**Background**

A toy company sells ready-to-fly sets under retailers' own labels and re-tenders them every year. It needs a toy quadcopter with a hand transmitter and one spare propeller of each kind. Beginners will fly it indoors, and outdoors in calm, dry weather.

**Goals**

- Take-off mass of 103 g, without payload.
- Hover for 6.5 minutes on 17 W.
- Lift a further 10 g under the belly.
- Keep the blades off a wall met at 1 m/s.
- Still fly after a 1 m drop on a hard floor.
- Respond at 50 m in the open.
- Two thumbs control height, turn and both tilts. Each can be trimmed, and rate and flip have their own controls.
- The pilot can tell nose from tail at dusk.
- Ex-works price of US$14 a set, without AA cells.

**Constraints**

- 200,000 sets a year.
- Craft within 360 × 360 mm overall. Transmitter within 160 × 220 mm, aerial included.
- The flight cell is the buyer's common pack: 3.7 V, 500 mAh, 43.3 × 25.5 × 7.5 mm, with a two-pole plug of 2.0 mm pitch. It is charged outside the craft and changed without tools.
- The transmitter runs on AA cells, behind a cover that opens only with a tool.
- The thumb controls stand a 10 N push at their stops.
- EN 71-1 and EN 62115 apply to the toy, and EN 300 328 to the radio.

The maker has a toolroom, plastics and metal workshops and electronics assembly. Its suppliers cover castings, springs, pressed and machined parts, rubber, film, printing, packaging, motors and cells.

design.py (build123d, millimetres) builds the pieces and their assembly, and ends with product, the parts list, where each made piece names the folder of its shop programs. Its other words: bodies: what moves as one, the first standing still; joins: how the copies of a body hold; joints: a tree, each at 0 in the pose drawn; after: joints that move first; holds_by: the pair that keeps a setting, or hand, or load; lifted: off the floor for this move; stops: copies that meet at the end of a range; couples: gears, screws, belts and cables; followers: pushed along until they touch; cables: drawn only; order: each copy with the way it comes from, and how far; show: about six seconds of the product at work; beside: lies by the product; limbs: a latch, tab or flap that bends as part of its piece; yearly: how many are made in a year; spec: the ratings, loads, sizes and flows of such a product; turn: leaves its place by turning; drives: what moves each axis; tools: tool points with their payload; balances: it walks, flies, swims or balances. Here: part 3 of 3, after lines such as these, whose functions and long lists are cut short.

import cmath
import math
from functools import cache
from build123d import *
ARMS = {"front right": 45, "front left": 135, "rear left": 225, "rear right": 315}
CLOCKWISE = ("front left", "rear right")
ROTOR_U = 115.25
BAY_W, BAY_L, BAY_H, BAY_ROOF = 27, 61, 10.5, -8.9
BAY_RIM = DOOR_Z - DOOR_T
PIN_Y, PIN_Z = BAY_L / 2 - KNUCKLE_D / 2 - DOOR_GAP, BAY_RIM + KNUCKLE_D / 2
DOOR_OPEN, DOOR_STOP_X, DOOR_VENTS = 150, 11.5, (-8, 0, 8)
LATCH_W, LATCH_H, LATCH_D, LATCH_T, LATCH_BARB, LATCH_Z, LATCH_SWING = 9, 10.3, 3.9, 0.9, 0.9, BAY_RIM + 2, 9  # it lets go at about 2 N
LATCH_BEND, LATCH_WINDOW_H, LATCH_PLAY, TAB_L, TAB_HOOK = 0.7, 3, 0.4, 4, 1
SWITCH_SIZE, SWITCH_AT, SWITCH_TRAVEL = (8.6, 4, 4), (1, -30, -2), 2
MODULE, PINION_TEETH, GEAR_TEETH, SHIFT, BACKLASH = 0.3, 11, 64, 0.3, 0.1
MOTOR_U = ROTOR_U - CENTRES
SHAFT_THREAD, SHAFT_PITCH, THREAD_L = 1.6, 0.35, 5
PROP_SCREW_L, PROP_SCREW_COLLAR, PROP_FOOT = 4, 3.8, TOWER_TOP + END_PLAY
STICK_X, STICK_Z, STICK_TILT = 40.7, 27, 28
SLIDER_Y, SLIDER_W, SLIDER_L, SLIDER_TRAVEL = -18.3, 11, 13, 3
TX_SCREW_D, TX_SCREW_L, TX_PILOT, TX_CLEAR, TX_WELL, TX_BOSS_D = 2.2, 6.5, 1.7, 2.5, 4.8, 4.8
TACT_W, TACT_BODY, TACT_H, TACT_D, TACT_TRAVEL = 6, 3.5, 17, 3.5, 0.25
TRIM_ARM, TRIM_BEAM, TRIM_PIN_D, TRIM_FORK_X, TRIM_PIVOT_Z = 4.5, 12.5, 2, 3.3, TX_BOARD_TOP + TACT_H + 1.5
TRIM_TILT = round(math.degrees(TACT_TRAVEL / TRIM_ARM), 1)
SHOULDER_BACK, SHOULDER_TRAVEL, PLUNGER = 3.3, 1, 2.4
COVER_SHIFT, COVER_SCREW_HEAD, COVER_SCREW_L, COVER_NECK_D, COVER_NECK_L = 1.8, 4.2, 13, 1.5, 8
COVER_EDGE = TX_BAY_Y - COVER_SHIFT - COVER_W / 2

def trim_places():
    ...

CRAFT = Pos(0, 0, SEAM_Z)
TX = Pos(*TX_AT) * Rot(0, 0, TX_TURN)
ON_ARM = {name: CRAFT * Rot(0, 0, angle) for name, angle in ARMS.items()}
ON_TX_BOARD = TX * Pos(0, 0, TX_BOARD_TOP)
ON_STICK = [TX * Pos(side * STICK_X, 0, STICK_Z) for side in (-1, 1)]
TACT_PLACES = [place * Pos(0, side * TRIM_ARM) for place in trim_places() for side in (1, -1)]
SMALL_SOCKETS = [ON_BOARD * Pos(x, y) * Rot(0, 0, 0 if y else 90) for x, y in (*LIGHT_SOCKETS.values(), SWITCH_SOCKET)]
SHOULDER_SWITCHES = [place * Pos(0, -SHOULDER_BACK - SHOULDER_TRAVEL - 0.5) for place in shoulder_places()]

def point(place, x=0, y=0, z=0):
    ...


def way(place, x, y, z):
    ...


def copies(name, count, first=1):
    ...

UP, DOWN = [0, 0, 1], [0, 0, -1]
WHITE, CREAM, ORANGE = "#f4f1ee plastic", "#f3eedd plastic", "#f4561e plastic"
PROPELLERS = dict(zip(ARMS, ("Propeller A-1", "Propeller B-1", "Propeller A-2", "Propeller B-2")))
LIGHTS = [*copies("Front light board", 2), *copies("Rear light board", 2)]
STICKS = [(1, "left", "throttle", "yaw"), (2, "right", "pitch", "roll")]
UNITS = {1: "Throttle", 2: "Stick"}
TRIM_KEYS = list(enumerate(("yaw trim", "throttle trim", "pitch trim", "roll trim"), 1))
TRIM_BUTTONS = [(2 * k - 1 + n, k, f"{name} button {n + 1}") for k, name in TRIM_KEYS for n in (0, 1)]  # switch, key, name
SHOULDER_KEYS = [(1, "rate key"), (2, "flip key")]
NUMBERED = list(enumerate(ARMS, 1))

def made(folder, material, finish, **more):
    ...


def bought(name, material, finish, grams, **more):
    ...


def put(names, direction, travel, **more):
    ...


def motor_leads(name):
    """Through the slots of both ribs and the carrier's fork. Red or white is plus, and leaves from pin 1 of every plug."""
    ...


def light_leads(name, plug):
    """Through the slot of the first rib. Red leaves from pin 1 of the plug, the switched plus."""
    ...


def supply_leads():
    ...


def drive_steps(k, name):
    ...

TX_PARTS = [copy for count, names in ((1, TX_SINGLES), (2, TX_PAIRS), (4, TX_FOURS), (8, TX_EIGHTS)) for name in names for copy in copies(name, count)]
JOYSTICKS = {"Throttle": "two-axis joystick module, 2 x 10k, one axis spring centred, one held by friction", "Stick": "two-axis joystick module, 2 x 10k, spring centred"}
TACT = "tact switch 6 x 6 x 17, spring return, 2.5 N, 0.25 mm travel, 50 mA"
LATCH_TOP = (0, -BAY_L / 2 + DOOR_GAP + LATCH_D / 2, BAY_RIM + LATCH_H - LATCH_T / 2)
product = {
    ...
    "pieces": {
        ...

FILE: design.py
        "Propeller screw": bought(f"pan head screw with collar M{SHAFT_THREAD} x {PROP_SCREW_L}, with nylon thread lock patch", "steel", "blackened steel", 0.12,
                                  threads=[{"male": True, "d": SHAFT_THREAD, "pitch": SHAFT_PITCH, "from": [0, 0, 0], "to": [0, 0, -PROP_SCREW_L]}]),
        "Front case": made("front_case", "ABS", CREAM),
        "Rear case": made("rear_case", "ABS", CREAM),
        "Cell cover": made("cell_cover", "ABS", CREAM),
        "Stick dome": made("stick_dome", "ABS", CREAM),
        "Stick tip": made("stick_tip", "ABS", ORANGE),
        "Trim key": made("trim_key", "ABS", ORANGE),
        "Power slider": made("power_slider", "ABS", ORANGE),
        "Shoulder key": made("shoulder_key", "ABS", ORANGE),
        "Panel label": made("panel_label", "PET", ORANGE),
        "Transmitter board": made("transmitter_board", "FR4", "green plastic"),
        **{f"{unit} module": bought(name, "steel", "nickel", 4) for unit, name in JOYSTICKS.items()},
        **{f"{unit} gimbal": bought(name, "acetal (POM)", "white plastic", 0.2) for unit, name in JOYSTICKS.items()},
        **{f"{unit} lever": bought(name, "acetal (POM)", "black plastic", 0.6) for unit, name in JOYSTICKS.items()},
        "Trim switch": bought(TACT, "PA6", "black plastic", 0.25),
        "Trim button": bought(TACT, "PA6", "black plastic", 0.16),
        "Shoulder switch": bought("right-angle push switch, spring return, 1 mm travel, 50 mA", "PA6", "black plastic", 0.4),
        "Shoulder plunger": bought("right-angle push switch, spring return, 1 mm travel, 50 mA", "acetal (POM)", "white plastic", 0.07),
        **{name: bought("2.4 GHz wire aerial, 31 mm", "copper", "black plastic", 0.05) for name in ("Craft aerial", "Transmitter aerial")},
        "Power switch": bought("board slide switch 12.5 x 5.8 x 5.5, 3 mm travel, 0.5 A", "steel", "nickel", 0.9),
        "Power switch handle": bought("board slide switch 12.5 x 5.8 x 5.5, 3 mm travel, 0.5 A", "acetal (POM)", "black plastic", 0.2),
        "Lamp": bought("red LED 5 mm on an 18 mm spacer, 2 V 10 mA", "epoxy", "#7a1016 plastic", 0.5),
        "Bridge contact": bought("snap-in AA battery contact, 0.4 mm strip, dual, with coil spring 10 mm free", "spring steel", "nickel", 1.9),
        "Plus contact": bought("snap-in AA battery contact, 0.4 mm strip, button, with solder tab", "spring steel", "nickel", 0.8),
        "Minus contact": bought("snap-in AA battery contact, 0.4 mm strip, coil spring 10 mm free, with solder tab", "spring steel", "nickel", 1.1),
        "AA cell": {"bought": "CELL AA"},
        **{name: {"bought": f"TAPPING {TX_SCREW_D}x{TX_SCREW_L}"} for name in ("Case screw", "Transmitter board screw")},
        "Cover screw": bought(f"captive countersunk tapping screw ST{TX_SCREW_D} x {COVER_SCREW_L} with reduced shank", "steel", "nickel", 0.27,
                              threads=[{"male": True, "d": TX_SCREW_D, "pitch": -0.8, "from": [0, 0, -COVER_NECK_L], "to": [0, 0, -COVER_SCREW_L]}]),
    },
    "bodies": {
        "frame": ["Lower shell-1"],
        **{f"{name} rotor": [PROPELLERS[name], f"Propeller screw-{k}", f"Rotor shaft-{k}", f"Main gear-{k}", *copies("Bearing inner ring", 2, 2 * k - 1)] for k, name in NUMBERED},
        **{f"{name} motor": [f"Motor rotor-{k}", f"Pinion-{k}"] for k, name in NUMBERED},
        "door": ["Battery door-1"],
        "craft switch": ["Craft switch knob-1"],
        **{f"{side} gimbal": [f"{UNITS[k]} gimbal-1"] for k, side, *_ in STICKS},
        **{f"{side} stick": [f"{UNITS[k]} lever-1", f"Stick dome-{k}", f"Stick tip-{k}"] for k, side, *_ in STICKS},
        **{name: [f"Trim key-{k}"] for k, name in TRIM_KEYS},
        **{name: [f"Trim button-{n}"] for n, _, name in TRIM_BUTTONS},
        **{name: [f"Shoulder plunger-{k}", f"Shoulder key-{k}"] for k, name in SHOULDER_KEYS},
        "power slider": ["Power switch handle-1", "Power slider-1"],
    },
    "joins": [
        *[[f"Motor-{k}", f"Carrier-{k}", "press"] for k, _ in NUMBERED],
        *[[f"Pinion-{k}", f"Motor rotor-{k}", "press"] for k, _ in NUMBERED],
        *[[f"Main gear-{k}", f"Rotor shaft-{k}", "press"] for k, _ in NUMBERED],
        *[[ring, f"Carrier-{k}", "press"] for k, _ in NUMBERED for ring in copies("Bearing outer ring", 2, 2 * k - 1)],
        *[[part, "Flight board-1", "solder"] for part in (*copies("Motor socket", 4), *copies("Small socket", 5), "Craft aerial-1")],
        ["Door pin-1", "Lower shell-1", "press"], ["Foam pad-1", "Lower shell-1", "glue"], ["End pad-1", "Lower shell-1", "glue"],
        *[[part, "Transmitter board-1", "solder"] for part in ("Throttle module-1", "Stick module-1", *copies("Trim switch", 8), *copies("Shoulder switch", 2), "Supply socket-1", "Power switch-1", "Lamp-1", "Transmitter aerial-1")],
        *[[f"Stick dome-{k}", f"{unit} lever-1", "press"] for k, unit in UNITS.items()],
        *[[f"Stick dome-{k}", f"Stick tip-{k}", "glue"] for k in UNITS],
        *[[f"Shoulder key-{k}", f"Shoulder plunger-{k}", "press"] for k, _ in SHOULDER_KEYS],
        ["Power slider-1", "Power switch handle-1", "press"],
        *[[f"{kind} contact-1", "Rear case-1", "snap"] for kind in ("Bridge", "Plus", "Minus")],
        ["Panel label-1", "Front case-1", "glue"],
    ],
    "joints": [
        # Each rotor's axis points so that it works in the positive sense
        *[{"name": f"{name} {part}", "type": "hinge", "on": "frame", "moves": f"{name} {part}", "at": point(ON_ARM[name], u), "axis": DOWN if name in CLOCKWISE else UP}
          for name in ARMS for part, u in (("rotor", ROTOR_U), ("motor", MOTOR_U))],
        {"name": "door", "type": "hinge", "on": "frame", "moves": "door", "at": point(CRAFT, 0, PIN_Y, PIN_Z), "axis": [1, 0, 0], "range": [0, DOOR_OPEN],
         "after": {"latch": LATCH_SWING}, "holds_by": ["Battery door-1", "Lower shell-1"], "lifted": True},
        {"name": "craft switch", "type": "slide", "on": "frame", "moves": "craft switch", "at": point(CRAFT, *SWITCH_AT), "axis": [1, 0, 0], "range": [0, SWITCH_TRAVEL],
         "holds_by": ["Craft switch knob-1", "Craft switch-1"]},
        *[{"name": name, "type": "hinge", "on": on, "moves": moves, "at": point(ON_STICK[k - 1]), "axis": way(TX, *axis), "range": [-STICK_TILT, STICK_TILT], "holds_by": [f"{UNITS[k]} {part}-1" for part in pair]}
          for k, side, push, sway in STICKS for name, on, moves, axis, pair in ((push, "frame", f"{side} gimbal", (-1, 0, 0), ("gimbal", "module")),
                                                                               (sway, f"{side} gimbal", f"{side} stick", (0, 1, 0), ("lever", "gimbal")))],
        *[{"name": name, "type": "hinge", "on": "frame", "moves": name, "at": point(TX * place, 0, 0, TRIM_PIVOT_Z), "axis": way(TX * place, -1, 0, 0), "range": [-TRIM_TILT, TRIM_TILT],
           "holds_by": "hand"} for (k, name), place in zip(TRIM_KEYS, trim_places())],
        *[{"name": name, "type": "slide", "on": "frame", "moves": name, "at": point(ON_TX_BOARD * place, 0, 0, TACT_BODY), "axis": DOWN, "range": [0, TACT_TRAVEL],
           "holds_by": [f"Trim button-{n}", f"Trim switch-{n}"]} for (n, _, name), place in zip(TRIM_BUTTONS, TACT_PLACES)],
        *[{"name": name, "type": "slide", "on": "frame", "moves": name, "at": point(TX * place), "axis": way(TX * place, 0, -1, 0), "range": [0, SHOULDER_TRAVEL],
           "holds_by": [f"Shoulder plunger-{k}", f"Shoulder switch-{k}"]} for (k, name), place in zip(SHOULDER_KEYS, SHOULDER_SWITCHES)],
        {"name": "power slider", "type": "slide", "on": "frame", "moves": "power slider", "at": point(ON_TX_BOARD, 0, SLIDER_Y, 3), "axis": way(TX, 0, 1, 0), "range": [0, SLIDER_TRAVEL],
         "holds_by": ["Power switch handle-1", "Power switch-1"]},
    ],
    "limbs": [{"name": "latch", "of": "Battery door-1", "box": [[-LATCH_W / 2 - 0.2, -BAY_L / 2 - 2, BAY_RIM - TAB_L - 1], [LATCH_W / 2 + 0.2, LATCH_TOP[1], BAY_RIM + LATCH_H + 1]],
               "at": point(CRAFT, *LATCH_TOP), "axis": [1, 0, 0], "range": [0, LATCH_SWING]}],
    "stops": [
        {"joint": "door", "at": 0, "between": ["Battery door-1", "Lower shell-1"]}, {"joint": "door", "at": DOOR_OPEN, "between": ["Battery door-1", "Lower shell-1"]},
        *[{"joint": "craft switch", "at": at, "between": ["Craft switch knob-1", "Craft switch-1"]} for at in (0, SWITCH_TRAVEL)],
        *[{"joint": name, "at": at, "between": [f"Stick dome-{k}", "Front case-1"]} for k, _, *names in STICKS for name in names for at in (-STICK_TILT, STICK_TILT)],
        *[{"joint": name, "at": side * TRIM_TILT, "between": [f"Trim key-{k}", f"Trim button-{n}"]} for k, name in TRIM_KEYS for side, n in ((1, 2 * k - 1), (-1, 2 * k))],
        *[{"joint": name, "at": at, "between": [f"Trim button-{n}", f"Trim switch-{n}"]} for n, _, name in TRIM_BUTTONS for at in (0, TACT_TRAVEL)],
        *[{"joint": name, "at": at, "between": [f"Shoulder plunger-{k}", f"Shoulder switch-{k}"]} for k, name in SHOULDER_KEYS for at in (0, SHOULDER_TRAVEL)],
        *[{"joint": "power slider", "at": at, "between": ["Power switch handle-1", "Power switch-1"]} for at in (0, SLIDER_TRAVEL)],
    ],
    "followers": [{"joint": name, "between": [f"Trim button-{n}", f"Trim key-{k}"], "toward": -1} for n, k, name in TRIM_BUTTONS],
    "couples": [{"follows": f"{name} motor", "drive": f"{name} rotor", "ratio": -GEAR_TEETH / PINION_TEETH, "between": [f"Pinion-{k}", f"Main gear-{k}"]} for k, name in NUMBERED],
    # 1.1 mN m at the motor x 5.82 x 0.87 gives 5.5 mN m at 1.8 A, and 4 mN m at 1.3 A. The blades lift 170 g at 5.5 mN m;
    # hover takes 3.8 mN m at 4580 rpm, and 4.1 with the payload
    "drives": [{"joint": f"{name} rotor", "by": [f"Motor-{k}", f"Motor rotor-{k}"], "rated": 0.004, "peak": 0.0055, "speed": 33000, "brake": False} for k, name in NUMBERED],
    "tools": [{"on": "Lower shell-1", "at": point(CRAFT, 0, 0, BAY_RIM), "payload_kg": 0.01}],
    "balances": True,
    "beside": [*TX_PARTS, "Spare propeller A-1", "Spare propeller B-1"],
    # Craft
    #   VBAT 3.7 V, about 4 to 5.1 A in hover and 7.3 A at full throttle: protected cell, keyed plug, 22 AWG lead, 10 A fuse on the flight board.
    #   VSW 3.7 V, 0.12 A behind a 0.35 A resettable fuse and the slide switch, for regulator and lights; without it, pull-downs hold all four drivers off.
    #   3.0 V, 40 mA from VSW by the regulator: microcontroller, six-axis gyro and 2.4 GHz radio with its 31 mm wire aerial.
    #   Each motor, 1.8 A at full throttle: its own low-side MOSFET, flyback diode and 20 milliohm shunt, JST PH plug (pin 1 VBAT, pin 2 switched), a 28 AWG pair along the arm. No brakes or encoders.
    #   A stalled motor would take 4 A. The controller reads each shunt, holds that motor to the plug's 2 A (r.m.s.) by pulse width, at start-up too,
    #   and stops all four when one stays at that limit for half a second, until the throttle has been closed. Zero throttle and a lost signal stop them as well.
    #   Each light, 20 mA: a common low-side MOSFET, PicoBlade plug, a 28 AWG pair along the arm.
    # Transmitter
    #   6 V, 30 mA from four AA cells through a JST PH plug, a series diode, a resettable fuse and the slide switch; 3.3 V by the regulator for microcontroller, radio, sticks, keys, lamp and buzzer.
    "cables": [
        *[wire for name in ARMS for wire in motor_leads(name)],
        *[wire for name, plug in zip(ARMS, SMALL_SOCKETS) for wire in light_leads(name, plug)],
        *supply_leads(),
    ],
    "order": [
        {"put": ["Lower shell-1"]},
        put(copies("Lens", 4), UP, 15), put(LIGHTS, UP, 15), put(copies("Light screw", 4), UP, 15),
        put(["Craft switch-1", "Craft switch knob-1"], UP, 12),
        # The battery lead is soldered to the board beforehand; its socket drops through the roof's window as the board goes in
        {"group": "flight board", "steps": [{"put": ["Flight board-1"]}, put([*copies("Motor socket", 4), *copies("Small socket", 5), "Craft aerial-1"], UP, 10)]},
        put("@flight board", UP, 15), put(copies("Board screw", 4), UP, 15),

        *[step for k, name in NUMBERED for step in drive_steps(k, name)], put(copies("Carrier screw", 4), UP, 25),
        put([*copies("Motor plug", 4), *copies("Small plug", 5)], UP, 10),
        put("Upper shell-1", UP, 30), put(copies("Shell screw", 8), DOWN, 30),
        put(copies("Guard", 4), UP, 20), put(copies("Guard screw", 4), UP, 20),
        put(list(PROPELLERS.values()), UP, 20), put(copies("Propeller screw", 4), UP, 15),
        put(["Foam pad-1", "End pad-1"], DOWN, 40), put(["Battery socket-1", "Battery plug-1"], DOWN, 40), put("Flight cell-1", DOWN, 40),
        {"put": ["Battery door-1"], "turn": {"at": point(CRAFT, 0, -BAY_L / 2, LATCH_Z), "axis": [1, 0, 0], "angle": -8}, "path": [[0, 1.2, 0], [0, 0, -40]]},
        put("Door pin-1", [1, 0, 0], 32), put(copies("Skid", 2), DOWN, 15), put(copies("Skid screw", 4), DOWN, 30),
        {"group": "transmitter", "steps": [
            {"put": ["Front case-1"]}, put("Panel label-1", UP, 5), put(copies("Trim key", 4), DOWN, 30),
            {"group": "transmitter board", "steps": [
                {"put": ["Transmitter board-1"]}, put("Supply socket-1", DOWN, 10), put(["Lamp-1", "Transmitter aerial-1"], UP, 10), put(["Power switch-1", "Power switch handle-1"], UP, 10),
                *[put([f"{unit} {part}-1" for part in ("module", "gimbal", "lever")], UP, 10) for unit in UNITS.values()],
                *[put([f"Trim switch-{n}", f"Trim button-{n}"], UP, 10) for n, *_ in TRIM_BUTTONS],
                *[put([f"Shoulder switch-{k}", f"Shoulder plunger-{k}"], UP, 10) for k, _ in SHOULDER_KEYS],
                *[put(f"Shoulder key-{k}", way(TX * place, 0, 1, 0), 8) for (k, _), place in zip(SHOULDER_KEYS, SHOULDER_SWITCHES)],
                put([*copies("Stick dome", 2), "Power slider-1"], UP, 15)]},
            put("@transmitter board", DOWN, 45), put(copies("Transmitter board screw", 4), DOWN, 12), put("Supply plug-1", DOWN, 10),
            {"group": "rear case", "steps": [{"put": ["Rear case-1"]}, put(["Bridge contact-1", "Plus contact-1", "Minus contact-1"], DOWN, 25)]},
            put("@rear case", DOWN, 20), put(copies("Case screw", 4), DOWN, 35), put(copies("Stick tip", 2), UP, 15),
            *[put(cell, DOWN, 20) for cell in copies("AA cell", 4)],
            {"put": ["Cell cover-1"], "turn": {"at": point(TX, 0, COVER_EDGE), "axis": way(TX, 1, 0, 0), "angle": -30}, "path": [way(TX, 0, 0.7, -0.7), [0, 0, -15]]},
            put("Cover screw-1", DOWN, 16)]},
        put("@transmitter", UP, 80), put(["Spare propeller A-1", "Spare propeller B-1"], UP, 80),
    ],
    "show": [
        {"move": {"craft switch": SWITCH_TRAVEL, "power slider": SLIDER_TRAVEL, "throttle": -STICK_TILT}, "seconds": 0.5},
        {"light": True, "seconds": 0.3},
        {"move": {**{f"{name} rotor": 540 for name in ARMS}, "throttle": 15}, "seconds": 1.4},
        {"move": {**{f"{name} rotor": 1620 for name in ARMS}, "pitch": 20}, "seconds": 1.4, "steady": True},
        {"move": {**{f"{name} rotor": 2880 if "left" in name else 2520 for name in ARMS}, "pitch": 0, "roll": 20}, "seconds": 1.4, "steady": True},
        {"move": {**{f"{name} rotor": 3600 for name in ARMS}, "throttle": -STICK_TILT, "roll": 0}, "seconds": 1.2},
    ],
    "spec": {"grams": 103, "volts": 3.7, "watts": 17, "run_hours": 0.108},
}
